We build heavy trucks and need a heavy load transport AGV to carry each ladder frame, upside down, along the line and sideways into rework bays.
Cranes do this now and hold up the line; we want 30 vehicles a year for our plants.

1. Carry 14 t: 8.2 t at the frame's forward pick-up, 3.8 t at the rear one and 2 t under a cross member 6,380 mm ahead of the rear pick-up.
2. Take frames 800 to 1,020 mm wide over the side rails (flanges 95 mm), with pick-ups 3.3 to 5.1 m apart. One person changes between types within 5 minutes, without lifting gear.
3. Hold the frame's underside 800 to 1,050 mm above the floor. Fitters step onto the deck, so keep it under 450 mm.
4. Stay within 10.5 m length, 2.0 m width and 5.5 t empty, which our service crane can lift.
5. Travel at 20 m/min or more fully loaded, lengthways and sideways, on concrete with 1% slopes and hollows up to 15 mm deep.
6. Run on a 51.2 V battery, as our other vehicles do, at 3.3 kW rated power, for 8 hours with half the distance loaded.
7. Follow our magnetic floor tape, read our floor tags, and charge at 100 A from the two-pole contacts set flush in the floor on the tape's line.
8. Work among people, to ISO 3691-4, with stop controls at both ends and beside the frame. Housed electrics to IP54.
9. Allow any wheel to be changed from our service pit with the deck in place.
10. Cost no more than €90,000 each. The builder is a special-vehicle fabricator with its own welding and machining; its mill takes nothing longer than 3 m, and there is no budget for casting patterns.

## Design

**A 14 t load over a 400 mm deck**

The frame loads me at three places: 80 kN forward, 37 kN at the rear and 20 kN under the cross member. With about 5 t of vehicle I design for 19 t gross. The low deck is the hard part, because wheels, steering and suspension must all fit under it.

My first thought is four steered drive wheels that carry everything. That puts 4.75 t on each, and a 250 x 100 polyurethane wheel takes 2.7 t. A larger wheel has no room: when a drive unit rocks 3 degrees, its 250 mm wheels already pass about 3 mm under the plate above. So I separate the jobs. Four casters with four wheels each carry most of the weight, and two swivelling units with two wheels each drive and steer. In steady travel, with the forward support right back, the worst caster sees about 103 / 2 = 52 kN lengthways and, with its wheels trailing to one side, 103 x 425 / 670 = 65 kN sideways, or 1.67 t a wheel against a rating of 1.9 t.

Each unit sweeps a radius of 331 mm as it turns, which rules out a central spine. The frame becomes two box beams along the sides, joined by bulkheads. Their outer webs are also the skin, which saves mass and a set of panels. Taken on the caster lines, payload and own weight bend the frame by about 165 kN m. Both beams together have 4.19 x 10^8 mm4, with 181 mm to the lowest edge: 165 x 10^6 x 181 / 4.19 x 10^8 = 71 MPa. S355 with 20 mm flanges and 8 mm webs yields at about 345 MPa, which is ample for the static load; the fatigue of the welds has still to be worked out. I estimate 7 mm of sag, to be measured.

**Grip without lifting the empty vehicle**

Laden, I want up to 36 kN on each drive unit. Springs alone can't give that: two units would push with 72 kN against an empty weight of 45 to 50 kN, and the casters would leave the floor. Four springs per unit, with the unit's own weight, press with about 16 kN. Two 30 mm rams at 140 bar add 2 x 707 mm2 x 14 MPa = 20 kN when there is a load. Strain sensors on the walls beside the casters tell the power pack how much to apply.

Each wheel has an 800 W servo motor, a 50:1 planetary reducer and a 22 to 56 tooth gear pair, 127:1 in all. At 3,600 rpm that is 28 rpm, or 22 m/min. Rated torque is 2.12 x 127 x 0.92 = 248 N m, so four wheels push with 7.9 kN. Rolling at 2% takes 3.7 kN and a 1% slope 1.9 kN more. Accelerating at 0.1 m/s2 up that slope takes 7.5 kN, just within that. The short-term peak is 29 kN. The wheel runs on taper rollers on a fixed axle, so the reducer carries no wheel load.

Steering motors would add two geared servo axes. I leave them out for the price: the difference between a unit's two wheels turns it on a slewing ring, and an encoder reports the angle. It turns 90 degrees each way for sideways travel, with a stop at 100. The motor leads rise through a 56 mm bore and roll in a flat loop, so they don't twist. Hoses of 10 mm run beside the cable trays to the rams.

**Fitting different frames**

Bolted support positions would be cheaper, but a support weighs some 430 kg and one person must move it without lifting gear. The rear support therefore stays fixed and the forward one slides on two size 45 rails. Its load sits near one pair of blocks, so the worst block carries 80 x 450 / 510 / 2 = 35 kN of its 77 kN. A Tr40 x 7 screw moves it at 25 mm/s. Its 3.5 degree lead angle makes it self-locking, which a ball screw isn't. The nut floats in a yoke and passes only thrust, so the support doesn't press the screw out of line when the frame sags.

On each support a handwheel and a right- and left-hand screw move two towers in or out together. Ramps on the towers guide the frame down onto nylon pads, with shims to level all six. In a stop at 0.8 m/s2 the load pushes with 11 kN; nylon at a friction of 0.2 holds 27 kN. Claws clamp a light frame. Two slim posts carry the cross member.

**Making thirty a year with a short mill**

At this volume, and with no patterns, nearly everything is laser-cut plate, sawn bar or folded sheet, welded and then drilled. Axles, wheel hubs and pivot pins are turned from 42CrMo4. The gear guards are printed in PA12, which gives their rounded box shape without a mould.

The rails need a true seat almost 6 m long, and the mill stops at 3 m. Contract milling of the whole frame would eat into the price, so I cast 5 mm of epoxy under the rails against a levelled master bar, and over the caster rings against a master ring. Smaller weldments, such as the support bases and the drive units' cradles, are milled after welding.

Wheels, slewing rings, rails, screws, motors, reducers, battery, hydraulics, deck boards and safety devices are bought.

The beams are welded first, then joined, drilled and painted. With the frame on its back the ring beds are cast and the casters bolted on. The drive units are built on the bench and drawn up onto their guide rods. Lead screw and rails follow, then the wired trays from below, the deck plates with the boards glued on them, the cabinet and the supports. Wheels come off from below.

**People around it**

Two scanners on opposite corners each see 275 degrees, covering one end and one side, which saves two scanners. They scan 150 mm above the floor. Contact edges run all round the body, and there are stop buttons at both ends and on the support boxes.

**Check against the brief**

1. 14 t: to be tested with a proof load. The beams, rail blocks and, on an even floor, the wheels have static margin by calculation. If a unit bottoms and lifts the loaded end, I estimate 260 MPa in the cradle's arms, the most stressed place I know of in the welded parts.
2. Frame range: met. Pick-ups can be 2,980 to 5,680 mm apart and the towers cover the widths. The slide needs 72 s for the range asked, plus 22 handwheel turns on each support; the 5 minutes are to be tested.
3. Heights: met, 926 mm to the frame and 445 mm to the tread. The rails and screw trough stand up to 60 mm above the 400 mm deck, where fitters would trip, so non-slip boards of 45 mm fill the room between them and ramp down behind. The rail stops still stand 80 mm above the boards. Each slopes down behind, and is yellow because a ramp in front would block the support. Two access holes of 130 mm over the front casters are still open to a foot and must get flush lids. The energy chain's lane stays open, 40 mm deep, and must get yellow edges.
4. Size: met, 9,140 mm long and 1,818 mm over the stop buttons, or 1,750 + 2 x 70 = 1,890 mm with contact edges on the boxes. Mass is estimated at 4.6 t, and could reach 5.1 t; to be weighed.
5. Speed: met lengthways at 22 m/min; sideways to be tested. With full load and the support right back, 103 kN rest on the rear casters, and at a floor friction of 0.7 swinging them takes 103 x (0.7 x 14 / 90 + 0.024) = 13.7 kN. A 24 to 54 tooth pair would give a unit a peak of only 12.6 kN, enough up to a friction of about 0.63. The 22 to 56 pair raises it to 12.6 x 2.55 / 2.25 = 14.3 kN. That is barely enough, and above about 0.73 the vehicle must set off at 45 degrees. The strength of the teeth and of the reducer's shaft bearings, which this pair loads 24 / 22 = 1.09 times as hard, is still to be worked out. Hollows are missed so far: the drive units follow 20 mm up and down, but four casters on one frame share load over a hollow only as the frame twists. Were it rigid, one caster could take half of their 130 kN lengthways, and 130 x 425 / 670 = 82 kN sideways, where the wheels trail 90 mm to one side. That is 2.1 t a wheel against 1.9 t. The twist has still to be worked out and wheels of the same size rated to suit, as the wells have no room for wider ones; then a run over hollows is to be tested.
6. Power: climbing 1% laden at full speed takes 5.6 kN x 0.37 m/s / 0.76 + 0.2 = 2.9 kW, where 25 m/min would take 3.3 kW, with nothing to spare; to be tested. On the level it takes about 2.0 kW laden and 0.7 kW empty, so 8 hours at 1.4 kW on average use 11 kWh of the battery's 15.6; the run time is met by calculation.
7. Tape, tags and charging: to be tested. Four tape sensors and a tag reader are fitted, and the charging brush hangs 40 mm up with 50 mm of stroke.
8. ISO 3691-4: missed so far. The support boxes stand 180 mm outside the bumper and the base plate under the cross covers beside them 145 mm, so with the scanner fields muted a sideways move relies on the 0.1 m/s limit and the buttons. Contact edges must run round each box and both ends of each cover, and trip the same stop. The truck frame itself reaches 4,750 - 4,570 = 180 mm past the rear bumper, and that end needs a pressure-sensitive guard at the frame's height. The edges' way round the covers' bends and past the boxes' doors and cable glands, and their safety inputs, have still to be worked out; then the whole vehicle is to be tested. The control and power units, motors, scanners and floor sensors are chosen for IP54 or better, and the finished cabinet is to be tested.
9. Wheel changes from the pit: met, with the vehicle jacked. A caster's wheel set unpins and drops out; a drive wheel comes off with its unit turned crossways, because straight ahead a ram is in its way.
10. €90,000: not costed; the bought parts must be quoted and the shop hours counted before release. Passive steering, two scanners, cast seats and plate work serve it.

The model below doesn't have the contact edges on boxes and covers, the guard for the truck frame's overhang, the stronger caster wheels, or the lids and yellow edges on the deck yet. All of them hold up its release, and so do the costing, the fatigue of the beams' welds and the open strength of the gear pair and the reducer's shaft bearings.

design.py (build123d, millimetres) builds the pieces and their assembly, and ends with product, the parts list, where each made piece names the folder of its shop programs. Its other words: bodies: what moves as one, the first standing still; joins: how the copies of a body hold; joints: a tree, each at 0 in the pose drawn; stops: copies that meet at the end of a range; couples: gears, screws, belts and cables; followers: pushed along until they touch; rolls: how it runs on the floor; springs: their two ends; cables: drawn only; order: each copy with the way it comes from, and how far; show: about six seconds of the product at work; along: threaded on before the wire is fixed; bends: pressed aside as the other moves; carries: the load of its use; yearly: how many are made in a year; spec: the ratings, loads, sizes and flows of such a product; drives: what moves each axis; tools: tool points with their payload. Part 1 of 6:

FILE: design.py
"""Low-deck guided vehicle for truck frames, 14 t. X across, Y along (front at -Y), Z up."""
import math

from build123d import *


# Body
END, SIDE, CORNER = 4500, 625, 60
DECK, DECK_T, SEAM = 400, 5, 1
SHEET, WEB_T, BULK_T, PLATE_T, PAD_T = 3, 8, 10, 20, 25
WELD_ROOM = 8  # beside a fillet weld of 5
BEDDING_T, BEDDING_LIP = 5, 3  # resin under the rails and over the casters' rings
TOP = DECK - DECK_T
UNDER = TOP - PLATE_T
SKIRT, SILL = 40, 50  # lower edges of the skin and of the beams
LEDGE = SILL + PLATE_T
FLANGE_X, INNER_X = 465, 497  # inner edge of the flanges and face of the inner webs
WEB_X = SIDE - WEB_T
SHELF, SCANNER_Z, SCANNER_W, SCANNER_D, SCANNER_H = 100, 120, 80, 75, 145
SCANNER_LUG_SCREWS = [(x, SCANNER_H + 15) for x in (-26, 26)]
SCANNER_BACK_SCREWS, SCANNER_PLUG_Z = [(x, 25) for x in (-22, 22)], 120
VENT_Y, VENT_Z, VENT_SLOT, VENT_PITCH, VENT_ROWS = 2940, 190, 14, 22, 4
VENTS = [(54, 54), (122, 54), (190, 54), (462, 125), (610, 125)]  # offset from the group's middle, width
LIFT_Y, LIFT_Z, LIFT_W = (-2190, 2640), (270, 365), 140
LAMP_Y, LAMP_Z = (-780, 1480), 325
ISOLATOR_Y, ISOLATOR_Z, ISOLATOR_W, ISOLATOR_BOLTS, ISOLATOR_POLES = 1800, 285, 70, 90, (-20, 20)  # in the right side, behind the rails' end
HATCH_Y, HATCH_Z, FINGER_Y, FINGER_R = (-4390, -3680), (115, 260), (-4270, -3805), 36
HATCH_SCREWS = [(y, z) for y in (HATCH_Y[0] + 15, HATCH_Y[1] - 15) for z in (HATCH_Z[0] + 22, HATCH_Z[1] - 22)]
PANEL_X, PANEL_Z, PANEL_HOLE = 548, (122, 368), 22.3  # holes to IEC 60947-5-1
PANEL_SCREWS = [(x, z) for x in (-400, 0, 400) for z in (PANEL_Z[0] + 11, PANEL_Z[1] - 11)]
PANEL_DEVICES = [("Stop button", -410, 293), ("Panel lamp", -410, 200), ("Sounder", -495, 305), ("Pendant socket", -495, 175),
                 ("Start button", -263, 238), ("Reset button", -195, 238), ("Key switch", -127, 238), ("Status strip", 500, 240)]
BUMPER_Z, BUMPER_H, BUMPER_OUT, CARRIER_T = 65, 70, 70, 10
SIDE_EDGE, END_EDGE = END - CORNER, 2 * (SIDE - CORNER)
SIDE_CARRIER_HOLES = [k * 600 for k in (-3.5, -2.5, -1.5, -0.5, 0.5, 1.5, 2.5, 3.5)]
END_CARRIER_HOLES = [-480, 0, 480]
CORNER_BOLT = 35  # from the body's corner to the two screws of a contact corner
SLEEVE_D, SLEEVE_HOLE, SLEEVE_FLANGE = 8.5, 8.2, 1  # steel sleeves take the screws' pull in rubber

# Running gear
WHEEL_D, WHEEL_W = 250, 100
AXLE_Z = WHEEL_D / 2
CASTER_X, CASTER_Y, WELL, TRAIL = 335, 3470, 290, 90
DRIVE_Y, BAY_Y, MID_Y = 2720, 2160, 1400
WELL_IN, WELL_OUT = CASTER_Y - WELL, CASTER_Y + WELL
BEAM_END, NOSE_START = WELL_IN - BULK_T / 2, WELL_OUT + BULK_T / 2
PAD_Z = UNDER - PAD_T
BEARING_D, BEARING_OD, BEARING_T = 50, 90, 21.75  # ISO 355 taper roller bearing 30210
SEAL_D, SEAL_W, LOCK_D, LOCK_PITCH, LOCK_H, CAP_H = 70, 10, 45, 1.5, 10, 14  # DIN 3760 seal, DIN 981 nut KM9
SEAL_OD = BEARING_OD + 0.3  # of seal and cap, with the press allowance of DIN 3760
WASHER_D, WASHER_T = 56, 6
SKIM, PILOT_PLAY = 1.5, 0.1  # depth of the milled seats, and their play on a slewing ring
JIG_HOLES = {"Spring pad": [(70, 0), (160, -90), (160, 90)],  # hold a plate for milling and welding
             "Fork plate": [(-45, 0), (45, 0), (0, 45)], "Turntable": [(0, -80), (0, 80), (80, 0)], "Cradle": [(x, y) for x in (-165, 165) for y in (-165, 165)]}

# Caster
# Four narrow crowned wheels turn each by itself and scrub on a radius of 14. Sideways each drive unit swings the two casters of its end,
# against their load x (friction x 14 / 90 + 0.024). Laden as drawn the rear unit needs 5.4, 7.6 and 9.8 kN at a friction of 0.3, 0.5 and 0.7;
# it grips with 10, 17 and 24 kN and pushes with up to 14.3. With the support right back it needs 7.4, 10.5 and 13.7 kN at 0.3, 0.5 and 0.7,
# and reaches the 14.3 at 0.73; beyond that the controller sets off at 45 degrees, which takes 0.7 of the force.
CASTER_WHEEL_W, CROWN_R, SLEEVE_L = 65, 200, 67
CASTER_RING, CASTER_RING_H = (72.5, 150), 50  # radii and height of the slewing ring
FORK_BOLTS_R, CASTER_BOLTS_R, CASTER_BOLT_SINK = 87.5, 135, 13
CASTER_RING_Z = PAD_Z - BEDDING_T - CASTER_RING_H
FORK_Z = CASTER_RING_Z + SKIM - PAD_T
CASTER_PAD_X, CASTER_RIB_H = (-180, 255), 80
RELIEF, RELIEF_R = 20, 260  # scallop in the top flange, where its seam to the pad breaks off beside the ring's threads
BOSS_D, BOSS_X, STUB_D = 70, 37, 50
LUG_Y, LUG_W, ROCKER_PIN_D, ROCKER_BOLTS_R, ROCKER_HEAD, ROCK = 36, 60, 30, 23, 5, 3
AXLE_BUSH_OD, AXLE_BUSH_L = 34, 30
FORK_STOP_Z = AXLE_Z + BOSS_D / 2 / math.cos(math.radians(ROCK)) + LUG_W / 2 * math.tan(math.radians(ROCK))

# Drive unit
MODULE, HUB_TEETH, PINION_TEETH, REDUCTION, BACKLASH = 3, 56, 22, 50, 0.15
MOTOR_Y = MODULE * (HUB_TEETH + PINION_TEETH) / 2
BLOCK_X, BLOCK_Y = 145, 185  # inner faces of the side plates and end plates
GEAR_X, GEAR_W, WHEEL_X, WHEEL_WEB = 173, 28, 208, 22
HUB_L, HUB_SEAT, HUB_SPAN, BARREL_D, WHEEL_BOLTS_R = 134, 13, 102, 106, 63
REDUCER_L, REDUCER_PILOT, REDUCER_BOLTS_R, REDUCER_SHAFT = 120, 90, 60, 32
PINION_X, PINION_BORE_L, PINION_WASHER_T = 152, 41, 2.5
KEY_W, KEY_H, KEY_L, KEY_SUNK = 10, 8, 40, 5  # DIN 6885 form AB: 60 MPa on its flank at rated torque, 215 at peak
MOTOR_L, MOTOR_BOLTS_R, MOTOR_PLUG_Z, MOTOR_WINDOW = 155, 45, 182, 84
HUB_SCREW = (14.5, 6, 16 - REDUCER_L)  # clamps the motor's shaft
GUARD_EARS, GUARD_EAR_D, GUARD_HALF, GUARD_BACK_T = [(-76, 62), (-76, -62), (135, 65), (135, -65)], 20, 57, 2
GUARD_GAP = 3  # to the wheel; the guard stands on the side plate's rolled face
BLOCK_BOLTS_Z = (-56, 56)
TABLE_X, TABLE_Z = 155, 207
TABLE_TOP = TABLE_Z + PLATE_T
BLOCK_HALF = (TABLE_Z - AXLE_Z) * math.cos(math.radians(ROCK)) - TABLE_X * math.sin(math.radians(ROCK))
TRUNNION_D, BUSH_OD, BUSH_PRESS, BUSH_FLANGE, TRUNNION_BOLTS_R = 40, 48, 0.09, 3.3, 30
CHEEK_Y, CHEEK_LOW, CHEEK_BOLTS_X = BLOCK_Y + PLATE_T + 3.5, 70, (-65, 0, 65)
SENSOR_Y, SENSOR_BOLTS_X, BRACKET_BOLTS_X, SENSOR_LEAD_X = 277, (-70, 70), (-40, 40), 32
DRIVE_RING, RING_H, RING_STEP, RING_IN_R, RING_OUT_R, RING_BOLTS, RING_BOLT_SINK = (110, 180), 45, 5, 127, 164, 16, 12.5
RING_Z = TABLE_TOP - SKIM
CRADLE_Z, CRADLE_R = RING_Z + RING_H - SKIM, 260
CRADLE_TOP = CRADLE_Z + PAD_T
LOOP_FLOOR = CRADLE_TOP + WEB_T
SWIVEL_STOP, STOP_R, STOP_D, STOP_PIN_Z, STOP_PIN_BOLTS, CABLE_BORE = 100, 80, 40, (-15, LOOP_FLOOR - DECK_T - TABLE_TOP), (-10, 10), 56
SWIVEL_MODULE, SWIVEL_TEETH, ENCODER_TEETH, SWIVEL_GEAR_Z, SWIVEL_GEAR_W, SWIVEL_BOLTS_R, SWIVEL_SPIGOT = 2, 50, 25, 247, 10, 39, 62
ENCODER_X, ENCODER_BOLTS = SWIVEL_MODULE * (SWIVEL_TEETH + ENCODER_TEETH) / 2, 52.4
ENCODER_FLOOR, ENCODER_POCKET, ENCODER_POCKET_R, ENCODER_PILOT, ENCODER_FLAT, ENCODER_PLUG = 6, 68, 6, 31.8, 4, (43, 0, 35)
SPRING_XY, SPRING_Z, SPRING_OD, SPRING_WIRE, SPRING_COILS, SPRING_FREE, BOUNCE = 290, 135, 80, 12, 10, 268, 20
SPRING_SEAT_D, ROD_HOLE, ROD_WASHER_T, GUIDE_FLANGE = 86, 20, 3, 5
CUP_D, CUP_WALL, CUP_SPIGOT, GUIDE_L = 108, 8, 3, 60

# Wheel load
# The springs press each unit down with 16 kN, which suits the empty vehicle. Two rams beside them raise that to a third of the weight
# on their end, 36 kN at most (140 bar). An accumulator keeps their force over the suspension's travel.
RAM_X, RAM_D, RAM_STROKE, RAM_BODY_D, RAM_L = 375, 30, 50, 42, 85
RAM_FLANGE, RAM_BOLTS, RAM_EAR_W, RAM_EAR_X, THRUST_PAD_W = (80, 12), (-31, 31), 130, 415, 100
PUMP_Y, PUMP_TRAY_W, PUMP_BLOCK, PUMP_FOOT_T, PUMP_BOLTS = -380, 160, (160, 140, 130), 6, (190, 110)
PUMP_TRAY_BOLTS = (PUMP_Y - 50, PUMP_Y + 50)
PUMP_PORTS, PUMP_SOCKETS = {(side, end): (side * 60, end * 25 - 20) for side in (-1, 1) for end in (-1, 1)}, [(x, 50) for x in (-35, 0, 35)]

# Cable loop round each swivel
# The four leads lie side by side as in a rotary energy chain: out along a drum that turns, through a rolling bend, and back along a fixed rim.
MOTOR_CABLE, SENSOR_CABLE, MOTOR_LANE, SENSOR_LANE = 14, 6, 9, 20
LOOP_R, LOOP_ENDS = (150, 310), (45, 65)  # radii of the inner and the outer run, and the angles of their clamps
LOOP_WOUND = LOOP_ENDS[0] + SWIVEL_STOP + 5  # where the bend lies at full lock
LOOP_CLAMP, LOOP_CLAMP_BOLTS, LOOP_CLAMP_SEAT = (76, 20, 18), (-30, 30), 11
DRUM_R, RIM_R = LOOP_R[0] - SENSOR_LANE - SENSOR_CABLE / 2 - 1 - SHEET, LOOP_R[1] + SENSOR_LANE + SENSOR_CABLE / 2 + 1
DRUM_ARC, RIM_ARC, LOOP_WALL_H = (50, 195), (70, 155), 16
LOOP_CARRIER, LOOP_PAN = ((110, 190), (20, 200)), ((193, 350), (55, 185))  # radii and angles
PAN_BOLTS_R, PAN_BOLT_ANGLES = (208, 245), (62, 180)

# Rails, trough and lead screw
RAIL_X, RAIL_START, RAIL_PITCH, RAIL_HOLES, RAIL_H, RAIL_SINK, GUIDE_H = 555, -4335, 105, 56, 38, 17, 70  # size 45 profile rail
RAIL_L, RAIL_W, RAIL_PAD_W, RAIL_PAD_T, RAIL_COVER = RAIL_PITCH * RAIL_HOLES, 45, 80, 15, (34, 0.3)
RAIL_Z, RAIL_Y = TOP + RAIL_PAD_T + BEDDING_T, RAIL_START + RAIL_L / 2
RAIL_SCREWS = [(k - (RAIL_HOLES - 1) / 2) * RAIL_PITCH for k in range(RAIL_HOLES)]
STOP_Y, STOP_L, STOP_H, STOP_RAMP, STOP_SEAT, STOP_BOLTS_X = (-4370, 1580), 60, 100, 95, 60, (-19, 19)
TROUGH_Y, TROUGH_X, TROUGH_TOP, LIP_X, STRIP_T, COVER_L = (-3787, 1393), 125, 445, 90, 6, 230
TROUGH_MID, TROUGH_HALF = sum(TROUGH_Y) / 2, (TROUGH_Y[1] - TROUGH_Y[0]) / 2
STRIP_HALF, STRIP_SCREWS = TROUGH_HALF + 2 * SHEET - COVER_L - SEAM, [k * 650 for k in (-3.5, -2.5, -1.5, -0.5, 0.5, 1.5, 2.5, 3.5)]
COVER_SCREWS, LIP_SCREW_X, STRIP_GAP, STRIP_BAR = (40, 200), 102, 11, (20, 5)
CHANNEL_X, CHANNEL_WING, CHANNEL_FLOOR, CHANNEL_T = 80, 170, 349, 6
CHANNEL_Y = (-WELL_OUT + BULK_T / 2, MID_Y - BULK_T / 2)
LEAD_Z, LEAD_D, LEAD_PITCH, JOURNAL_D, DRIVE_END_D = 400, 40, 7, 30, 18  # Tr40 x 7 to ISO 2904
GEARBOX_Y, WORM_X, SCREW_BEARING_Y, STEADY_Y = -3620, 30, (-3528, 1280), -2000
GEARBOX_BOLTS, GEARBOX_PULL, STEADY_BOLTS_X = [(-45, -45), (-45, 45), (45, 45)], 70, (-35, 35)  # the gearmotor slides off the screw's end
BEARING_BOLTS, BEARING_SHOULDER, BEARING_PAD_T = (102, 23), 78, 15  # support units BK30 (fixed) and BF30 (floating)
BEARING_PAD_Y = (SCREW_BEARING_Y[0], SCREW_BEARING_Y[1] + BEARING_BOLTS[1] / 2)
FLOAT_BOLTS = [(side * BEARING_BOLTS[0] / 2, 0) for side in (-1, 1)]
SLIDE_LIMITS, OVERRUN = (-800, 1900), 10  # the limit switches, and the way on to the buffers
SLIDE = (SLIDE_LIMITS[0] - OVERRUN, SLIDE_LIMITS[1] + OVERRUN)
NUT_L, NUT_W, NUT_H, NUT_LUG, NUT_STOP_TOP = 100, 80, 52, 20, 432
NUT_PLAY = (2, 0.15, 7)  # each way in its yoke, along X, Y and Z: the nut rides on the screw, and its lugs pass only thrust to the support
YOKE_X, YOKE_Z = NUT_W / 2 + NUT_PLAY[0], (-35, NUT_H / 2 + NUT_PLAY[2])
NUT_BUFFER_BOLTS = (-64, 64)  # their heads stand clear of the yoke and its play
BLADE_Z = LEAD_Z + YOKE_Z[1] + WEB_T
SWITCH_Z = 372

# Supports: Y from the towers' middle, Z from the base plate's underside
SLIDING_Y, FIXED_Y = -600, 4280
BASE_SEAT_W, BASE_SEAT, BASE_BOLT_SINK = 104, 2, 10.5  # milled under the base after welding
SUPPORT_Z = RAIL_Z + GUIDE_H - BASE_SEAT
SUPPORT_PAD_L, SUPPORT_PAD_H = 120, RAIL_Z + GUIDE_H - TOP  # the fixed support stands as high as the sliding one
BASE_Y, BASE_X = (-570, 220), 875
STIFFENER_Y, STIFFENER_H = BASE_Y[1] - BULK_T / 2, 100
GUIDE_Y, GUIDE_BOLTS = (-450, 60), 60
BLADE_Y, BLADE_BOLTS = -435, (-35, 0, 35)
CROSS_X, CROSS_Y, CROSS_R, CROSS_H = 830, (-560, -300), 110, 122
RIB_X, RIB_Y, RIB_SCREWS = 700, (-530, -330), (-600, 0, 600)
BUFFER_BOLTS = (-58, 58)
TOWER_X, FOOT_L, FOOT_W, WIDTH_TRAVEL = 565, 330, 300, (-115, 10)
COLUMN, COLUMN_H, NECK, NECK_H, NECK_X, TOWER_WALL = (300, 200), 360, 120, 165, 575, 8
HEAD_T, HEAD_RAMP, LEVER_Z = 50, 30, 38
CAP_Z = 2 * PLATE_T + COLUMN_H
HEAD_Z = CAP_Z + PLATE_T + NECK_H
LOAD_PAD_X, LOAD_PAD, LOAD_PAD_BOLTS = 457, (100, 200), (-70, 70)
SHIM_T = 3  # chosen from 0 to 6 for each of the six load pads, to bring them into one plane
SEAT_Z = CAP_Z + 2 * PLATE_T + SHIM_T
LOAD_Z = SUPPORT_Z + SEAT_Z
GIB_X, GIB_L, GIB_W, GIB_H, GIB_LAP, GIB_PLAY, GIB_BOLTS = 510, 420, 50, 35, 20, 0.6, (-170, 0, 170)
GIB_LIFT = 2.5  # over the foot: 1.3 for the plate's thickness to EN 10029, the rest for weld bow
GIB_BOLT_Y = (GIB_W + GIB_LAP) / 2
WIDTH_Z, WIDTH_D, WIDTH_PITCH, WIDTH_HALF, WIDTH_JOURNAL, WIDTH_NUT_R, WIDTH_PIN_D = 140, 24, 5, 480, 25, 24, 16
WIDTH_TURNS = [travel * 360 / WIDTH_PITCH for travel in WIDTH_TRAVEL]
WIDTH_PIN_X = TOWER_X + WIDTH_TRAVEL[0] - FOOT_L / 2 - WIDTH_PIN_D / 2
BRACKET_BOLTS_Y, SHROUD_X, SHROUD_L, SHROUD_H, SHROUD_HALF, SHROUD_BOLT_Y = (-30, 30), 177, 186, 215, 135, 157
ROD_D, ROD_L, CLAW_Z, CLAW_H, CLAW_REACH = 30, 490, (805, 720), 34, 92
THRUST_GAP, THRUST_L, THRUST_STUD, THRUST_FOOT, THRUST_TURNS = 7, 35, 40, 25, 2  # the screw under each claw, and the turns that tighten it
ROD_TIP_D, ROD_STEP = 25, 270  # the step lands on the tower's cap
BOX_X, BOX_W, BOX_H, BOX_BOLTS_Y, DOOR_BOLTS_Y = (740, 875), 260, 390, (-80, 80), (-95, 95)
BOX_MID, BOX_LEAD_Z = sum(BOX_X) / 2, 50
BOX_DEVICES = [("Stop button", 300), ("Start button", 190), ("Reset button", 120)]
JUNCTION_AT = (0, 168)
POST_X, POST_Y, POST_W, POST_FOOT, POST_BOLTS = 310, -2100, 60, (265, 440), [(405, -32), (405, 32)]
POST_PAD_W, POST_FOOT_T, POST_HEAD_T, POST_WALL = 110, 15, 12, 5
POST_L = LOAD_Z - DECK - POST_FOOT_T - POST_HEAD_T - SHIM_T - PLATE_T
POST_PAD_BOLTS = (-45, 45)

# Deck plates: X from, X to, Y from, Y to, hand slots
DECK_IN, DECK_OUT, DECK_SCREW_X, SLOT_X = TROUGH_X + WELD_ROOM, RAIL_X - RAIL_PAD_W / 2 - WELD_ROOM, (150, 485), 295
POST_GAP = POST_PAD_W / 2 + WELD_ROOM - SEAM
# The rear plate is unscrewed through holes in the fixed support's base and slides out to the rear between the support's pads
REAR_SEAM, REAR_SCREW_Y, ACCESS_D = FIXED_Y + BASE_Y[0] - 5, 4020, 22
CASTER_ACCESS_AT, CASTER_ACCESS_D = (390, -3520), 130
TREAD_T, TREAD_X, TREAD_HOLE, TREAD_RAMP = TROUGH_TOP - DECK, 500, 15, 150  # boards between rails and trough, 12 clear of the rail blocks
DECK_PLATES = {
    "front": (-DECK_OUT, DECK_OUT, -END - SEAM, -WELL_OUT, [(0, -4170), (0, -3885)]),
    "caster": (DECK_IN, DECK_OUT, -WELL_OUT, -WELL_IN, []),
    "drive": (DECK_IN, DECK_OUT, -WELL_IN, POST_Y - POST_GAP, [(SLOT_X, -3120), (SLOT_X, -2635)]),
    "short": (DECK_IN, DECK_OUT, POST_Y + POST_GAP, -MID_Y, [(SLOT_X, (POST_Y + POST_GAP - MID_Y) / 2)]),
    "long": (DECK_IN, DECK_OUT, -MID_Y, 0, [(SLOT_X, -1050), (SLOT_X, -350)]),
    "cable": (DECK_IN, DECK_OUT, 0, MID_Y, [(SLOT_X + 100, 350), (SLOT_X + 100, 1050)]),
    "battery": (-DECK_OUT, DECK_OUT, MID_Y, BAY_Y, [(-SLOT_X, 1800), (SLOT_X, 1800)]),
    "rear drive": (-DECK_OUT, DECK_OUT, BAY_Y, WELL_IN, [(-SLOT_X, DRIVE_Y), (SLOT_X, DRIVE_Y)]),
    "cabinet": (-DECK_OUT, DECK_OUT, WELL_IN, REAR_SEAM, []),
    "rear": (-DECK_OUT, DECK_OUT, REAR_SEAM, END + SEAM, [(0, 4400)]),
}
END_STRIP_W, END_STRIP_HOLES = 70, (-200, 200)

# Energy chain to the sliding support
CHAIN_X, CHAIN_W, CHAIN_H, CHAIN_BOLTS, CHAIN_BOLT_SEAT, CHAIN_BRACKET_L = 220, 56, 35, (-16, 16), 15, 24
CHAIN_WINDOW_Y, CHAIN_START_Y, CHAIN_BEND_Y = 150, 250, 680
CHAIN_TROUGH_Y, CHAIN_TROUGH_H, CHAIN_TROUGH_SCREWS = (225, 1745), 40, (320, 820, 1320, 1700)
TONGUE_W, TONGUE_END = 90, CHAIN_TROUGH_Y[1] + 5  # the cable deck plate runs on under the trough, so that the battery's plate lifts clear of it

# Cabinet
CABINET_X, CABINET_Y, CABINET_D, CABINET_H, PLINTH = 510, 3510, 320, 365, (40, 30)
CABINET_Z = DECK + PLINTH[1] + DECK_T
CABINET_BOLTS = [(x, y * (CABINET_D - PLINTH[0]) / 2) for x in (-250, 250) for y in (-1, 1)]
PLINTH_BOLTS = [(1.6 * x, y) for x, y in CABINET_BOLTS]
LID_SCREWS, CABINET_LEAD_X, CABINET_LEAD_Z, TRUNK_X = (-420, 420), -60, 230, -40
SCREEN_AT, SCREEN_BOLTS, FAN_Z, FAN_BOLTS = (-400, 165), (96, 126), 200, 105
WALL_ANTENNA = (-410, 335)
LID_ANTENNA = (120, 60)
CABINET_UNITS = [("Vehicle controller", 290, 0), ("Safety controller", -250, 40), ("Wireless client", 0, 95)]

# Electrics under the deck
TRAY_X, TRAY_BOLT_X, DUCT_X, DUCT_Z, DUCT_H, DUCT_END = 495, 480, 420, 200, 45, 3050
POWER_TRAY_Y, BATTERY_TRAY_Y = (20, 1380), (1420, 2140)
POWER_TRAY_BOLTS, BATTERY_TRAY_BOLTS = (80, 700, 1320), (1480, 1780, 2080)
BATTERY, BATTERY_Y, BATTERY_BOLTS, BATTERY_POLES, POLE_Z = (780, 520, 270), 1800, (640, 560), (250, -130, -190), 165
UNITS = {  # length, width, height, sockets on top
    "Main fuse": (160, 60, 50, [(-60, 0), (-20, 0), (20, 0), (60, 0)]),
    "Contactor": (80, 66, 75, [(-26, 0), (26, 0), (0, -21), (0, 21)]),
    "Precharge unit": (100, 40, 30, [(-30, 0), (30, 0), (0, 0)]),
    "Distribution block": (440, 60, 50, [(x, 0) for x in range(-200, 201, 40)]),
    "Servo drive": (170, 50, 140, [(-60, 0), (-20, 0), (20, 0), (60, 0)]),
    "Converter": (200, 100, 50, [(-75, 0), (-25, 0), (25, 0), (75, 0)]),
    "Field hub": (420, 60, 30, [(x, y) for y in (-15, 15) for x in range(-180, 181, 45)]),
    "Strain sensor": (80, 30, 20, [(0, 0)]),
    "Junction box": (120, 60, 40, [(-40, 0), (0, 0), (40, 0)]),
    "Vehicle controller": (240, 150, 70, [(x, y) for y in (-40, 40) for x in (-80, -27, 27, 80)]),
    "Safety controller": (180, 110, 110, [(x, y) for y in (-28, 28) for x in (-60, 0, 60)]),
    "Wireless client": (110, 70, 35, [(-30, 0), (5, -18), (35, 18)]),
}
EAR, EAR_T, SOCKET_H, CABLE_HOLE = 10, 4, 12, 18
GLAND_D, GLAND_PITCH, GLAND_HOLE, GLAND_L, GLAND_NUT_H = 16, 1.5, 16.3, 11, 5  # M16 x 1.5 to EN 62444
POWER_UNITS = [("Main fuse", -250, 1000), ("Contactor", -60, 1000), ("Contactor", -60, 880), ("Contactor", -250, 1150),
               ("Precharge unit", -250, 880), ("Distribution block", 0, 780), *[("Servo drive", 230, 120 + 120 * k) for k in range(5)],
               ("Converter", -200, 620), ("Field hub", -120, 150)]
HUB_Y, HUB_Z, HUB_BAR_W = END - 240, 200, 60  # the end hubs face the end panels, an arm's reach behind them
STRAIN_Z = 105
BOARD, BOARD_T, BOARD_AT, BOARD_HOLES, STANDOFF_H = (140, 90), 1.6, (-200, 400), (128, 78), 10
BOARD_SUPPLY, BOARD_CONTROL, BOARD_OUTPUTS = (-42, -34), (18, -34), [(-42, 34), (36, 34)]
BOARD_PLUGS, HEADER_PITCH, HEADER_H = [BOARD_SUPPLY, BOARD_CONTROL, *BOARD_OUTPUTS], 5.08, 9.5
CASE, CASE_BOLTS, CASE_EARS, CASE_BOSS, CASE_LID_T, LID_GLAND_D, LID_GLAND_L = (180, 130, 75), (166, 116), [(-100, 0), (100, 0)], 9, 5, 12, 6
READER_AT, READER_BOLTS = (20, 400), (-30, 30)
CHARGER_AT, BRUSH_Z, BRUSH_STROKE, BRUSH_BOLTS = (0, 1210), 40, 50, (-35, 35)  # on the centre line, between the wheels' tracks
BRUSH, BRUSH_SINK, BRUSH_POLE, POLE_TRAVEL = (110, 190, 32), 10, (28, 160, 25), 22
POLE_PRESS = BRUSH_STROKE - BRUSH_Z  # how far a contact flush with the floor pushes the sprung poles in
PORTAL_Z, PORTAL_Y, PORTAL_W, PORTAL_BOLTS, SHAFT_Y, SHAFT_D, SHAFT_L, PUSHER_BOLTS = 165, 125, 100, (60, 300), (-70, 70), 16, 160, 50
SLIDER_D, SLIDER_BOLTS_R = 28, 19  # flanged linear ball bush LMK16

# Truck frame, the load: Y, outer face, underside, top
TRUCK = [(-4070, 555, 962, 1288), (-2460, 555, 930, 1252), (-1860, 510, LOAD_Z, 1243), (1450, 510, LOAD_Z, 1205),
         (3300, 510, LOAD_Z, 1150), (4750, 510, LOAD_Z, 1125)]
TRUCK_FLANGE, TRUCK_T = 95, 10

# Metric screws: pitch, tap drill, clearance hole
PITCH = {3: 0.5, 4: 0.7, 5: 0.8, 6: 1, 8: 1.25, 10: 1.5, 12: 1.75, 16: 2, 22: 1.5}
TAP_DRILL = {3: 2.5, 4: 3.3, 5: 4.2, 6: 5, 8: 6.8, 10: 8.5, 12: 10.2, 16: 14, 22: 20.5}
CLEAR = {3: 3.4, 4: 4.5, 5: 5.5, 6: 6.6, 8: 9, 10: 11, 12: 13.5, 16: 17.5}
PX, NX, PY, NY, UP, DOWN = (1, 0, 0), (-1, 0, 0), (0, 1, 0), (0, -1, 0), (0, 0, 1), (0, 0, -1)
LOW, HIGH = (Align.CENTER, Align.CENTER, Align.MIN), (Align.CENTER, Align.CENTER, Align.MAX)
CUT, BOTH, LEAD_IN = Mode.SUBTRACT, (-1, 1), 0.8


# ---------------------------------------------------------------- features

def on(point, way):
    """The place at a point whose Z points that way."""
    return Plane(point, z_dir=way).location


def polar(radius, angle):
    return radius * math.cos(math.radians(angle)), radius * math.sin(math.radians(angle))


def ring(radius, number, start=0):
    """Points on a bolt circle."""
    return [polar(radius, start + 360 * k / number) for k in range(number)]


def grid(along, across=None):
    """The corners of a rectangle about the origin."""
    return [(i * along / 2, j * (across or along) / 2) for i in BOTH for j in BOTH]


def level(points, z, x=0, y=0):
    """Plan points at a height."""
    return [(x + u, y + v, z) for u, v in points]


def span(u0, u1, v0, v1, radius=0, mode=Mode.ADD):
    """A rectangle between coordinates, in the open sketch."""
    with Locations(((u0 + u1) / 2, (v0 + v1) / 2)):
        if radius:
            RectangleRounded(abs(u1 - u0), abs(v1 - v0), radius, mode=mode)
        else:
            Rectangle(abs(u1 - u0), abs(v1 - v0), mode=mode)


def sector(radii, angles):
    """A piece of a ring, in the open sketch."""
    with BuildLine() as rim:
        inner, outer = [CenterArc((0, 0), r, angles[0], angles[1] - angles[0]) for r in radii]
        for end in (0, 1):
            Line(inner @ end, outer @ end)
    make_face(rim.edges())


def block(x0, x1, y0, y1, z0, z1, mode=Mode.ADD):
    """A box between coordinates, in the open part."""
    with Locations(((x0 + x1) / 2, (y0 + y1) / 2, (z0 + z1) / 2)):
        Box(abs(x1 - x0), abs(y1 - y0), abs(z1 - z0), mode=mode)


def boss(points, way, d, height):
    with Locations(*[on(p, way) for p in points]):
        Cylinder(d / 2, height, align=LOW)


def drill(points, way, d, depth):
    """Holes into the face that looks that way."""
    with Locations(*[on(p, way) for p in points]):
        Cylinder(d / 2, depth, align=HIGH, mode=CUT)


def tap(points, way, size, depth):
    """Blind tapped holes, drilled three pitches deeper than the thread."""
    core, deep = TAP_DRILL[size] / 2, depth + 3 * PITCH[size]
    with Locations(*[on(p, way) for p in points]):
        add(turned([(0, 0), (0, -deep - 0.6 * core), (core, -deep), (core, -depth), (size / 2, -depth), (size / 2, 0)]), mode=CUT)


def sink(points, way, size, depth):
    """Through holes, countersunk for ISO 10642."""
    head, hole = 1.12 * size, CLEAR[size] / 2
    with Locations(*[on(p, way) for p in points]):
        add(turned([(0, 0), (0, -depth), (hole, -depth), (hole, hole - head), (head, 0)]), mode=CUT)


def counterbore(points, way, size, recess, depth):
    """Through holes with a recess for the head of ISO 4762."""
    drill(points, way, CLEAR[size], depth)
    drill(points, way, CAP_HEAD[size] + 2, recess)


def ring_seat(radii, z):
    """A flat seat between two radii, skimmed into the face at that height."""
    with BuildSketch(Plane.XY.offset(z), mode=Mode.PRIVATE) as band:
        Circle(radii[1])
        Circle(radii[0], mode=CUT)
    extrude(band.sketch, SKIM, both=True, mode=CUT)


def inner_seat(radii):
    """The seat of a slewing ring's inner ring, which it centres by the bore."""
    return radii[0] - PILOT_PLAY / 2, sum(radii) / 2 + 3


def outer_seat(radii):
    """The seat of a slewing ring's outer ring, which it centres by the rim."""
    return sum(radii) / 2 - 3, radii[1] + PILOT_PLAY / 2


def seat(points, way, d, depth):
    """Through holes to H7, with a lead-in."""
    with Locations(*[on(p, way) for p in points]):
        add(turned([(0, 0), (0, -depth), (d / 2, -depth), (d / 2, -LEAD_IN), (d / 2 + LEAD_IN, 0)]), mode=CUT)


def chamfered(profile):
    """The corners of a profile; a third number at a corner is its chamfer."""
    out = []
    for before, here, after in zip(profile[-1:] + profile, profile, profile[1:] + profile[:1]):
        if len(here) == 2:
            out.append(here)
            continue
        for other in (before, after):
            share = here[2] / math.dist(here[:2], other[:2])
            out.append(tuple(a + (b - a) * share for a, b in zip(here[:2], other[:2])))
    return out


def turned(profile):
    """The solid that a profile of (radius, z) sweeps about Z."""
    return Solid.revolve(Face(Wire.make_polygon([(r, 0, z) for r, z in chamfered(profile)])), 360, Axis.Z)


def lathe(profile):
    """A piece that is one revolve."""
    with BuildPart() as piece:
        with BuildSketch(Plane.XZ):
            Polygon(*chamfered(profile), align=None)
        revolve(axis=Axis.Z)
    return piece.part


def folded(line, thickness, radius, plane):
    """The section of a bent sheet, from its middle line and inner radius."""
    ways = [(Vector(b) - Vector(a)).normalized() for a, b in zip(line, line[1:])]
    normals = [Vector(-w.Y, w.X) for w in ways]
    mitres = [normals[0], *[(a + b) / (1 + a.dot(b)) for a, b in zip(normals, normals[1:])], normals[-1]]
    edges = {side: [Vector(p) + m * side * thickness / 2 for p, m in zip(line, mitres)] for side in BOTH}
    with BuildSketch(plane) as section:
        Polygon(*edges[-1], *edges[1][::-1], align=None)
        for k in range(1, len(line) - 1):
            for side in BOTH:
                inside = side * ways[k - 1].cross(ways[k]).Z > 0
                fillet(section.vertices().sort_by_distance(edges[side][k])[0], radius if inside else radius + thickness)
    return section.sketch


def gear(module, teeth, z):
    """The outline of involute teeth of 20 degrees, one of them on +X."""
    pitch = module * teeth / 2
    base, root, tip = pitch * math.cos(math.radians(20)), pitch - 1.25 * module, pitch + module + 0.1
    involute = lambda r: math.tan(math.acos(base / r)) - math.acos(base / r)
    half = lambda r: (math.pi - BACKLASH / module) / 2 / teeth + involute(pitch) - involute(max(r, base))
    point = lambda r, a: (r * math.cos(a), r * math.sin(a), z)
    start, edges = max(base, root), []
    for k in range(teeth):
        a, b = 2 * math.pi * k / teeth, 2 * math.pi * (k + 1) / teeth
        for side in BOTH:
            edges.append(Edge.make_three_point_arc(*[point(r, a + side * half(r)) for r in (start, (2 * start + tip) / 3, tip)]))
            if root < start:
                edges.append(Edge.make_line(point(root, a + side * half(root)), point(start, a + side * half(start))))
        edges.append(Edge.make_line(point(tip, a - half(tip)), point(tip, a + half(tip))))
        edges.append(Edge.make_three_point_arc(point(root, a + half(root)), point(root, (a + b) / 2), point(root, b - half(root))))
    return Wire(edges)


def hollow_bar(width, depth, wall, length):
    """Rectangular hollow section to EN 10219, standing on Z."""
    with BuildPart() as bar:
        with BuildSketch():
            RectangleRounded(width, depth, 2 * wall)
            RectangleRounded(width - 2 * wall, depth - 2 * wall, wall, mode=CUT)
        extrude(amount=length)
    return bar.part


# ---------------------------------------------------------------- welded frame

def deck_screws(name):
    """Where a deck plate is screwed down."""
    x0, x1, y0, y1, _ = DECK_PLATES[name]
    rows = {"cabinet": [y0 + 50, y1 - 17], "rear": [REAR_SCREW_Y]}.get(name, [y0 + 50, y1 - 50] + [(y0 + y1) / 2] * (y1 - y0 > 1000))
    points = [(x, y) for x in (DECK_SCREW_X if x0 > 0 else (-DECK_SCREW_X[1], DECK_SCREW_X[1])) for y in rows]
    return points + [(x, math.copysign(END - END_STRIP_W / 2, y0)) for x in END_STRIP_HOLES if name in ("front", "rear")]


DECK_SCREWS = [p for name in DECK_PLATES for p in deck_screws(name)]
DIAGONAL = math.sqrt(0.5)


def make_outer_web():
    with BuildPart() as web:
        with BuildSketch(Plane.YZ, mode=Mode.PRIVATE) as eye:  # for the lifting hooks
            span(-LIFT_W / 2, LIFT_W / 2, *LIFT_Z)
            fillet(eye.vertices().group_by(Axis.Y)[0], 65)
            fillet(eye.vertices().group_by(Axis.Y)[-1], 10)
        with BuildSketch(Plane.YZ):
            span(-SIDE_EDGE, SIDE_EDGE, SKIRT, UNDER)
            span(-END, END, SKIRT, SHELF)
            for offset, width in VENTS:
                with Locations(*[(end * VENT_Y + way * offset, VENT_Z) for end in BOTH for way in BOTH]), GridLocations(0, VENT_PITCH, 1, VENT_ROWS):
                    SlotOverall(width, VENT_SLOT, mode=CUT)
            span(HATCH_Y[0] + 35, -NOSE_START - 5, HATCH_Z[0] + 15, HATCH_Z[1] - 15, 15, CUT)
            with Locations(*[(y, 0) for y in LIFT_Y]):
                add(eye.sketch_local, mode=CUT)
        extrude(amount=WEB_T)
        drill([(WEB_T, y, LAMP_Z) for y in LAMP_Y], PX, 22, WEB_T)
        drill([(WEB_T, y, z) for y, z in HATCH_SCREWS], PX, 5, WEB_T)
        drill([(WEB_T, end * SIDE_EDGE / 2 + y, BUMPER_Z) for end in BOTH for y in SIDE_CARRIER_HOLES], PX, 6, WEB_T)
        drill([(WEB_T, end * (END - CORNER_BOLT), BUMPER_Z) for end in BOTH], PX, CLEAR[6], WEB_T)
    return web.part


def make_isolator_web():  # the right side's outer web
    with BuildPart() as web:
        add(make_outer_web())
        with BuildSketch(Plane.YZ):
            with Locations((ISOLATOR_Y, ISOLATOR_Z)):
                RectangleRounded(ISOLATOR_W + 2, ISOLATOR_W + 2, 10)
        extrude(amount=WEB_T, mode=CUT)
        drill([(WEB_T, ISOLATOR_Y + y, ISOLATOR_Z + z) for y, z in grid(ISOLATOR_BOLTS)], PX, 5, WEB_T)
    return web.part


WEB_BUSHES = {-1: [(y, LAMP_Z) for y in LAMP_Y]}
WEB_BUSHES[1] = WEB_BUSHES[-1] + [(ISOLATOR_Y + y, ISOLATOR_Z) for y in ISOLATOR_POLES]


def make_inner_web():
    with BuildPart() as web:
        with BuildSketch(Plane.YZ):
            span(-BEAM_END, BEAM_END, LEDGE, UNDER)
            with Locations(*[(end * (DRIVE_Y + y), 145) for end in BOTH for y in (-300, 0, 300)]):
                SlotOverall(220, 70, mode=CUT)
            with Locations(*WEB_BUSHES[1]):
                Circle(CABLE_HOLE / 2, mode=CUT)
        extrude(amount=WEB_T)
    return web.part


def make_top_flange():
    with BuildPart() as flange:
        with BuildSketch() as plan:
            span(FLANGE_X, SIDE, -END, END)
            chamfer(plan.vertices().group_by(Axis.X)[-1], CORNER)
            with Locations(*[(FLANGE_X + RELIEF - RELIEF_R, end * CASTER_Y) for end in BOTH]):
                Circle(RELIEF_R, mode=CUT)
        extrude(amount=PLATE_T / 2, both=True)
        drill(level([p for p in DECK_SCREWS if p[0] > FLANGE_X], PLATE_T / 2), UP, 6, PLATE_T)
        drill([(RAIL_X + x, y, PLATE_T / 2) for x in STOP_BOLTS_X for y in STOP_Y], UP, 12, PLATE_T)
    return flange.part


def make_bottom_flange():
    with BuildPart() as flange:
        with BuildSketch():
            span(FLANGE_X, WEB_X, -BEAM_END, BEAM_END)
        extrude(amount=PLATE_T / 2, both=True)
        drill([(TRAY_BOLT_X, y, PLATE_T / 2) for y in PUMP_TRAY_BOLTS + POWER_TRAY_BOLTS + BATTERY_TRAY_BOLTS], UP, 10, PLATE_T)
    return flange.part


def make_nose_web():
    with BuildPart() as web:
        with BuildSketch(Plane.YZ):
            span(NOSE_START, END - WEB_T, SHELF, UNDER)
            span(END - 190, END + 50, SHELF + 30, UNDER - 25, 20, CUT)
            span(NOSE_START + 100, END - 280, SHELF + 35, SHELF + 145, 30, CUT)
        extrude(amount=WEB_T / 2, both=True)
    return web.part


def make_nose_flange():  # its corner is the shelf under the body's cut corner
    with BuildPart() as flange:
        with BuildSketch():
            span(FLANGE_X, WEB_X, NOSE_START, END - WEB_T)
        extrude(amount=PLATE_T / 2, both=True)
    return flange.part


def make_hub_bar():
    with BuildPart() as bar:
        Box(2 * INNER_X, HUB_BAR_W, WEB_T, align=HIGH)
        drill(level(ears("Field hub"), 0), UP, 5, WEB_T)
    return bar.part


def bulkhead(half, low, slotted, well):
    with BuildPart() as wall:
        with BuildSketch(Plane.XZ):
            span(-half, half, low, TOP)
            for side in BOTH:
                span(side * FLANGE_X, side * SIDE, UNDER, DECK, mode=CUT)
                if not well:
                    span(side * (DUCT_X - 15), side * SIDE, DUCT_Z, DUCT_Z + 120, mode=CUT)
                    span(side * 60, side * 340, 130, 290, 40, CUT)
            if well:
                span(-140, 140, 160, 295, 40, CUT)
            if slotted:
                span(-CHANNEL_WING - 1, CHANNEL_WING + 1, TOP - CHANNEL_T, DECK, mode=CUT)
                span(-CHANNEL_X - 14, CHANNEL_X + 14, CHANNEL_FLOOR - CHANNEL_T, DECK, mode=CUT)
        extrude(amount=BULK_T / 2, both=True)
        if well == "inner":
            drill([(x, BULK_T / 2, STRAIN_Z) for x, _ in ears("Strain sensor")], PY, 5, BULK_T)
    return wall.part


def make_bulkhead():
    return bulkhead(INNER_X, LEDGE, False, None)


def make_slotted_bulkhead():
    return bulkhead(INNER_X, LEDGE, True, None)


def make_well_wall():
    return bulkhead(WEB_X, SILL, False, "inner")


def make_slotted_well_wall():
    return bulkhead(WEB_X, SILL, True, "inner")


def make_outer_well_wall():
    return bulkhead(WEB_X, SILL, False, "outer")


def make_end_plate():
    with BuildPart() as plate:
        with BuildSketch(Plane.XZ):
            span(-END_EDGE / 2, END_EDGE / 2, SKIRT, UNDER)
            span(-WEB_X, WEB_X, SKIRT, SHELF)
            span(-PANEL_X + 18, PANEL_X - 18, PANEL_Z[0] + 23, PANEL_Z[1] - 23, 10, CUT)
        extrude(amount=-WEB_T)
        drill([(x, 0, z) for x, z in PANEL_SCREWS], NY, 5, WEB_T)
        drill([(x, 0, BUMPER_Z) for x in END_CARRIER_HOLES], NY, 6, WEB_T)
        drill([(side * (SIDE - CORNER_BOLT), 0, BUMPER_Z) for side in BOTH], NY, CLEAR[6], WEB_T)
    return plate.part


def make_end_strip():
    with BuildPart() as strip:
        Box(2 * FLANGE_X, END_STRIP_W, PLATE_T, align=LOW)
        drill([(x, 0, PLATE_T) for x in END_STRIP_HOLES], UP, 6, PLATE_T)
    return strip.part


def make_corner_plate():
    half = CORNER * DIAGONAL
    with BuildPart() as plate:
        with BuildSketch():
            Polygon((half, 0), (-half, 0), (WEB_T - half, -WEB_T), (half - WEB_T, -WEB_T), align=None)
        extrude(amount=UNDER - SHELF)
    return plate.part


def make_scanner_plate():
    low = SCANNER_Z - SHELF
    with BuildPart() as plate:
        add(make_corner_plate())
        drill([(x, 0, low + z) for x, z in SCANNER_LUG_SCREWS], PY, 5, WEB_T)
        drill([(x, 0, low + z) for x, z in SCANNER_BACK_SCREWS], PY, CLEAR[5], WEB_T)
        drill([(0, 0, low + SCANNER_PLUG_Z)], PY, CABLE_HOLE, WEB_T)
    return plate.part


CASTER_BOLTS, FORK_BOLTS = ring(CASTER_BOLTS_R, 8, 22.5), ring(FORK_BOLTS_R, 6)


def make_caster_pad():
    with BuildPart() as pad:
        with BuildSketch():
            span(*CASTER_PAD_X, BULK_T / 2 - WELL, WELL - BULK_T / 2)
            Circle(CASTER_RING[0], mode=CUT)
        extrude(amount=PAD_T)
        drill(level(CASTER_BOLTS, PAD_T), UP, 12, PAD_T)
    return pad.part


def make_ring_bedding():  # seat and pilot are cast in resin against a ground, levelled master ring, with the finished frame on its back
    inner, pilot = outer_seat(CASTER_RING)
    with BuildPart() as bedding:
        add(turned([(inner, 0), (inner, -BEDDING_T), (pilot, -BEDDING_T), (pilot, -BEDDING_T - BEDDING_LIP, 0.5), (pilot + 7, -BEDDING_T - BEDDING_LIP), (pilot + 7, 0)]))
        drill(level(CASTER_BOLTS, 0), UP, 14, BEDDING_T)
    return bedding.part


def make_caster_rib():
    with BuildPart() as rib:
        Box(BULK_T, 2 * WELL - BULK_T, CASTER_RIB_H, align=HIGH)
    return rib.part


def make_spring_pad():  # 175 MPa if its unit bottoms and lifts the loaded end
    root = INNER_X - SPRING_XY
    with BuildPart() as pad:
        with BuildSketch():
            Polygon((-60, -50), (root - 50, -130), (root, -130), (root, 130), (root - 50, 130), (-60, 50), align=None)
        extrude(amount=PAD_T)
        drill([(0, 0, 0)], DOWN, SPRING_SEAT_D, SKIM)
        drill([(0, 0, 0)], DOWN, ROD_HOLE, PAD_T)
        drill(level(JIG_HOLES["Spring pad"], 0), DOWN, CLEAR[6], PAD_T)
    return pad.part


def make_thrust_pad():  # 90 MPa under its ram
    with BuildPart() as pad:
        block(-RAM_D, INNER_X - RAM_X, -THRUST_PAD_W / 2, THRUST_PAD_W / 2, 0, PAD_T)
    return pad.part


def make_post_pad():
    with BuildPart() as pad:
        with BuildSketch():
            span(CHANNEL_WING + 1, FLANGE_X, -POST_PAD_W / 2, POST_PAD_W / 2)
        extrude(amount=-PAD_T)
        drill(level(POST_BOLTS, 0), UP, 16, PAD_T)
    return pad.part


def make_rail_pad():
    with BuildPart() as pad:
        Box(RAIL_PAD_W, RAIL_L, RAIL_PAD_T, align=LOW)
        drill([(0, y, RAIL_PAD_T) for y in RAIL_SCREWS], UP, 12, RAIL_PAD_T)
    return pad.part


def make_rail_bedding():  # the frame is too long for the mill, so seat and shoulders are cast in resin against a levelled master bar
    with BuildPart() as bedding:
        Box(RAIL_W + 15, RAIL_L, BEDDING_T + BEDDING_LIP, align=LOW)
        block(-RAIL_W / 2, RAIL_W / 2, -RAIL_L, RAIL_L, BEDDING_T, RAIL_H, CUT)
        drill([(0, y, BEDDING_T) for y in RAIL_SCREWS], UP, 14, BEDDING_T)
    return bedding.part


GUIDE_HOLES = [(x, y + v) for y in GUIDE_Y for x, v in grid(GUIDE_BOLTS)]


def make_support_pad():
    with BuildPart() as pad:
        Box(RAIL_PAD_W, SUPPORT_PAD_L, SUPPORT_PAD_H, align=LOW)
        tap(level(grid(GUIDE_BOLTS), SUPPORT_PAD_H), UP, 10, 17)
    return pad.part


CHANNEL_LINE = [(side * x, z) for side in BOTH for x, z in
                [(CHANNEL_X + CHANNEL_T / 2, CHANNEL_FLOOR - CHANNEL_T / 2), (CHANNEL_X + CHANNEL_T / 2, TOP - CHANNEL_T / 2), (CHANNEL_WING, TOP - CHANNEL_T / 2)][::side]]
SWITCH_LEAD = NUT_L / 2 - 5  # the yoke's leading edge trips a limit switch
SWITCH_Y = [SLIDING_Y + BLADE_Y + y for y in (SLIDE_LIMITS[0] - SWITCH_LEAD, 0, SLIDE_LIMITS[1] + SWITCH_LEAD)]
NUT_STOP_Y = SLIDING_Y + BLADE_Y + SLIDE[0] - NUT_L / 2  # the nut meets its buffer 90 before the support would meet the posts

def make_screw_channel():
    with BuildPart() as channel:
        extrude(folded(CHANNEL_LINE, CHANNEL_T, CHANNEL_T, Plane.XZ.offset(-CHANNEL_Y[1])), CHANNEL_Y[1] - CHANNEL_Y[0])
        block(WORM_X - 32, WORM_X + 32, GEARBOX_Y - 32 - GEARBOX_PULL, GEARBOX_Y + 32, 0, CHANNEL_FLOOR, CUT)
        drill(level(GEARBOX_BOLTS, CHANNEL_FLOOR, y=GEARBOX_Y), UP, 6, CHANNEL_T)
        drill([p for y in BEARING_PAD_Y for p in level(grid(*BEARING_BOLTS), CHANNEL_FLOOR, y=y)], UP, CLEAR[10], CHANNEL_T)
        drill([(x, STEADY_Y, CHANNEL_FLOOR) for x in STEADY_BOLTS_X], UP, CLEAR[8], CHANNEL_T)
        drill([(side * x, y, TOP) for x, y in DECK_SCREWS if x == DECK_SCREW_X[0] for side in BOTH], UP, 6, CHANNEL_T)
        drill([(-CHANNEL_X - CHANNEL_T, y, SWITCH_Z) for y in SWITCH_Y], NX, 12, CHANNEL_T)
    return channel.part


def make_bearing_pad():
    with BuildPart() as pad:
        Box(130, 50, BEARING_PAD_T, align=HIGH)
        drill(level(grid(*BEARING_BOLTS), 0), UP, 10, BEARING_PAD_T)
    return pad.part


def screw_notch():
    """The open notch that the lead screw is laid into, in the open sketch."""
    with Locations((0, LEAD_D)):
        SlotCenterToCenter(2 * LEAD_D, LEAD_D + 4, rotation=90, mode=CUT)


def make_nut_stop():
    with BuildPart() as plate:
        with BuildSketch(Plane.XZ) as face:
            span(-CHANNEL_X, CHANNEL_X, CHANNEL_FLOOR - LEAD_Z, NUT_STOP_TOP - LEAD_Z)
            chamfer(face.vertices().group_by(Axis.Y)[0], 8)
            screw_notch()
        extrude(amount=PLATE_T)
        drill([(x, 0, 0) for x in NUT_BUFFER_BOLTS], PY, 6, PLATE_T)
    return plate.part


def make_nut_buffer():
    with BuildPart() as buffer:
        with BuildSketch(Plane.XZ):
            span(-75, 75, -42, NUT_STOP_TOP - LEAD_Z, 10)
            screw_notch()
            with Locations(*[(x, 0) for x in NUT_BUFFER_BOLTS]):
                Circle(SLEEVE_HOLE / 2, mode=CUT)
        extrude(amount=PLATE_T)
    return buffer.part


EDGING_LINE = [(TROUGH_X - DECK_T / 2, TOP), (TROUGH_X - DECK_T / 2, TROUGH_TOP - DECK_T / 2), (LIP_X, TROUGH_TOP - DECK_T / 2)]


def make_trough_edging():
    with BuildPart() as edging:
        extrude(folded(EDGING_LINE, DECK_T, DECK_T, Plane.XZ), TROUGH_HALF, both=True)
        drill([(LIP_SCREW_X, y, TROUGH_TOP) for y in STRIP_SCREWS + [end * (TROUGH_HALF - y) for end in BOTH for y in COVER_SCREWS]], UP, 5, DECK_T)
    return edging.part


DUCT_LINE = [(INNER_X, DUCT_Z + SHEET / 2), (DUCT_X + SHEET / 2, DUCT_Z + SHEET / 2), (DUCT_X + SHEET / 2, DUCT_Z + DUCT_H)]


def make_cable_tray():
    with BuildPart() as tray:
        extrude(folded(DUCT_LINE, SHEET, SHEET, Plane.XZ), DUCT_END, both=True)
    return tray.part


# ---------------------------------------------------------------- deck, covers and bumper

def deck_plate(name):
    x0, x1, y0, y1, slots = DECK_PLATES[name]
    with BuildPart() as plate:
        with BuildSketch():
            span(x0, x1, y0 + SEAM, y1 - SEAM, 3)
            for slot in slots:
                with Locations(slot):
                    SlotOverall(115, 36, mode=CUT)
            if name == "front":
                span(-TROUGH_X - 1, TROUGH_X + 1, TROUGH_Y[0] - 1, 0, mode=CUT)
            if name == "caster":
                with Locations(CASTER_ACCESS_AT):
                    Circle(CASTER_ACCESS_D / 2, mode=CUT)
            if name == "cable":
                span(CHAIN_X - 20, CHAIN_X + 20, CHAIN_WINDOW_Y - 70, CHAIN_WINDOW_Y + 70, 15, CUT)
                span(CHAIN_X - TONGUE_W / 2, CHAIN_X + TONGUE_W / 2, CHAIN_BEND_Y, TONGUE_END, 3)
            if name == "battery":
                span(CHAIN_X - TONGUE_W / 2 - 2 * SEAM, CHAIN_X + TONGUE_W / 2 + 2 * SEAM, CHAIN_BEND_Y, TONGUE_END + 2 * SEAM, 5, CUT)
            if name == "cabinet":
                span(-110, 110, CABINET_Y - 35, CABINET_Y + 35, 30, CUT)
        extrude(amount=-DECK_T)
        sink(level(deck_screws(name), 0), UP, 6, DECK_T)
        if name == "cabinet":
            drill(level(PLINTH_BOLTS, 0, y=CABINET_Y), UP, CLEAR[8], DECK_T)
        if name == "cable":
            drill([(CHAIN_X, y, 0) for y in CHAIN_TROUGH_SCREWS], UP, 6, DECK_T)
            drill([(CHAIN_X + x, CHAIN_START_Y, 0) for x in CHAIN_BOLTS], UP, CLEAR[8], DECK_T)
    return plate.part


def make_front_deck_plate():
    return deck_plate("front")


def make_caster_deck_plate():
    return deck_plate("caster")


def make_right_drive_deck_plate():
    return deck_plate("drive")


def make_left_drive_deck_plate():
    return mirror(deck_plate("drive"), Plane.YZ)


def make_short_deck_plate():
    return deck_plate("short")


def make_long_deck_plate():
    return deck_plate("long")


def make_cable_deck_plate():
    return deck_plate("cable")


def make_battery_deck_plate():
    return deck_plate("battery")


def make_rear_drive_deck_plate():
    return deck_plate("rear drive")


def make_cabinet_deck_plate():
    return deck_plate("cabinet")


def make_rear_deck_plate():
    return deck_plate("rear")


def deck_board(name):
    """The non-slip board on a deck plate, level with the screw trough; the plate's screws go in through it."""
    x0, _, y0, y1, slots = DECK_PLATES[name]
    with BuildPart() as board:
        with BuildSketch():
            span(max(x0, -TREAD_X), TREAD_X, y0 + SEAM, y1 - SEAM, 3)
            if name == "drive":  # fills the gap beside the post's foot
                span(x0, POST_FOOT[0] - WELD_ROOM, y1 - PAD_T, POST_Y + POST_GAP)
            for slot in slots:
                with Locations(slot):
                    SlotOverall(115, 36, mode=CUT)
            with Locations(*deck_screws(name)):
                Circle(TREAD_HOLE / 2, mode=CUT)
            if name == "front":
                span(-TROUGH_X - WELD_ROOM, TROUGH_X + WELD_ROOM, TROUGH_Y[0] - WELD_ROOM, 0, mode=CUT)
            if name == "caster":
                with Locations(CASTER_ACCESS_AT):
                    Circle(CASTER_ACCESS_D / 2, mode=CUT)
            if name in ("cable", "battery"):  # the energy chain's lane
                span(CHAIN_X - TONGUE_W / 2 - 3, CHAIN_X + TONGUE_W / 2 + 3, CHAIN_WINDOW_Y - 75, TONGUE_END + 2 * SEAM, mode=CUT)
        extrude(amount=TREAD_T)
        if name == "battery":  # ramps down to the bare deck
            with BuildSketch(Plane.YZ):
                Polygon((y1 - TREAD_RAMP, TREAD_T), (y1, 3), (y1, 2 * TREAD_T), (y1 - TREAD_RAMP, 2 * TREAD_T), align=None)
            extrude(amount=END, both=True, mode=CUT)
    return board.part


def make_front_deck_board():
    return deck_board("front")


def make_caster_deck_board():
    return deck_board("caster")


def make_right_drive_deck_board():
    return deck_board("drive")


def make_left_drive_deck_board():
    return mirror(deck_board("drive"), Plane.YZ)


def make_short_deck_board():
    return deck_board("short")


def make_long_deck_board():
    return deck_board("long")


def make_cable_deck_board():
    return deck_board("cable")


def make_battery_deck_board():
    return deck_board("battery")


CHAIN_TROUGH_LINE = [(side * (CHAIN_W / 2 + 2 * DECK_T), z) for side in BOTH for z in (DECK_T / 2, CHAIN_TROUGH_H)[::side]]


def make_chain_trough():
    with BuildPart() as trough:
        extrude(folded(CHAIN_TROUGH_LINE, DECK_T, DECK_T, Plane.XZ.offset(-CHAIN_TROUGH_Y[1])), CHAIN_TROUGH_Y[1] - CHAIN_TROUGH_Y[0])
        sink([(0, y, DECK_T) for y in CHAIN_TROUGH_SCREWS], UP, 6, DECK_T)
        drill([(x, CHAIN_START_Y, DECK_T) for x in CHAIN_BOLTS], UP, 5, DECK_T)
    return trough.part


SCREW_COVER_LINE = [(-1.5 * SHEET, DECK + 1 - TROUGH_TOP), (-1.5 * SHEET, SHEET / 2), (COVER_L - 2 * SHEET, SHEET / 2)]


def make_screw_cover():
    with BuildPart() as cover:
        extrude(folded(SCREW_COVER_LINE, SHEET, SHEET, Plane.YZ), TROUGH_X, both=True)
        drill([(side * LIP_SCREW_X, y, SHEET) for side in BOTH for y in COVER_SCREWS], UP, CLEAR[5], SHEET)
    return cover.part


def make_slot_strip():
    with BuildPart() as strip:
        with BuildSketch():
            span(STRIP_GAP / 2, LIP_SCREW_X + STRIP_BAR[0] / 2, -STRIP_HALF, STRIP_HALF)
        extrude(amount=STRIP_T)
        drill([(LIP_SCREW_X, y, STRIP_T) for y in STRIP_SCREWS], UP, 6, STRIP_T)
    return strip.part


def make_strip_bar():
    with BuildPart() as bar:
        Box(STRIP_BAR[0], 2 * STRIP_HALF, STRIP_BAR[1], align=LOW)
        drill([(0, y, STRIP_BAR[1]) for y in STRIP_SCREWS], UP, CLEAR[5], STRIP_BAR[1])
    return bar.part
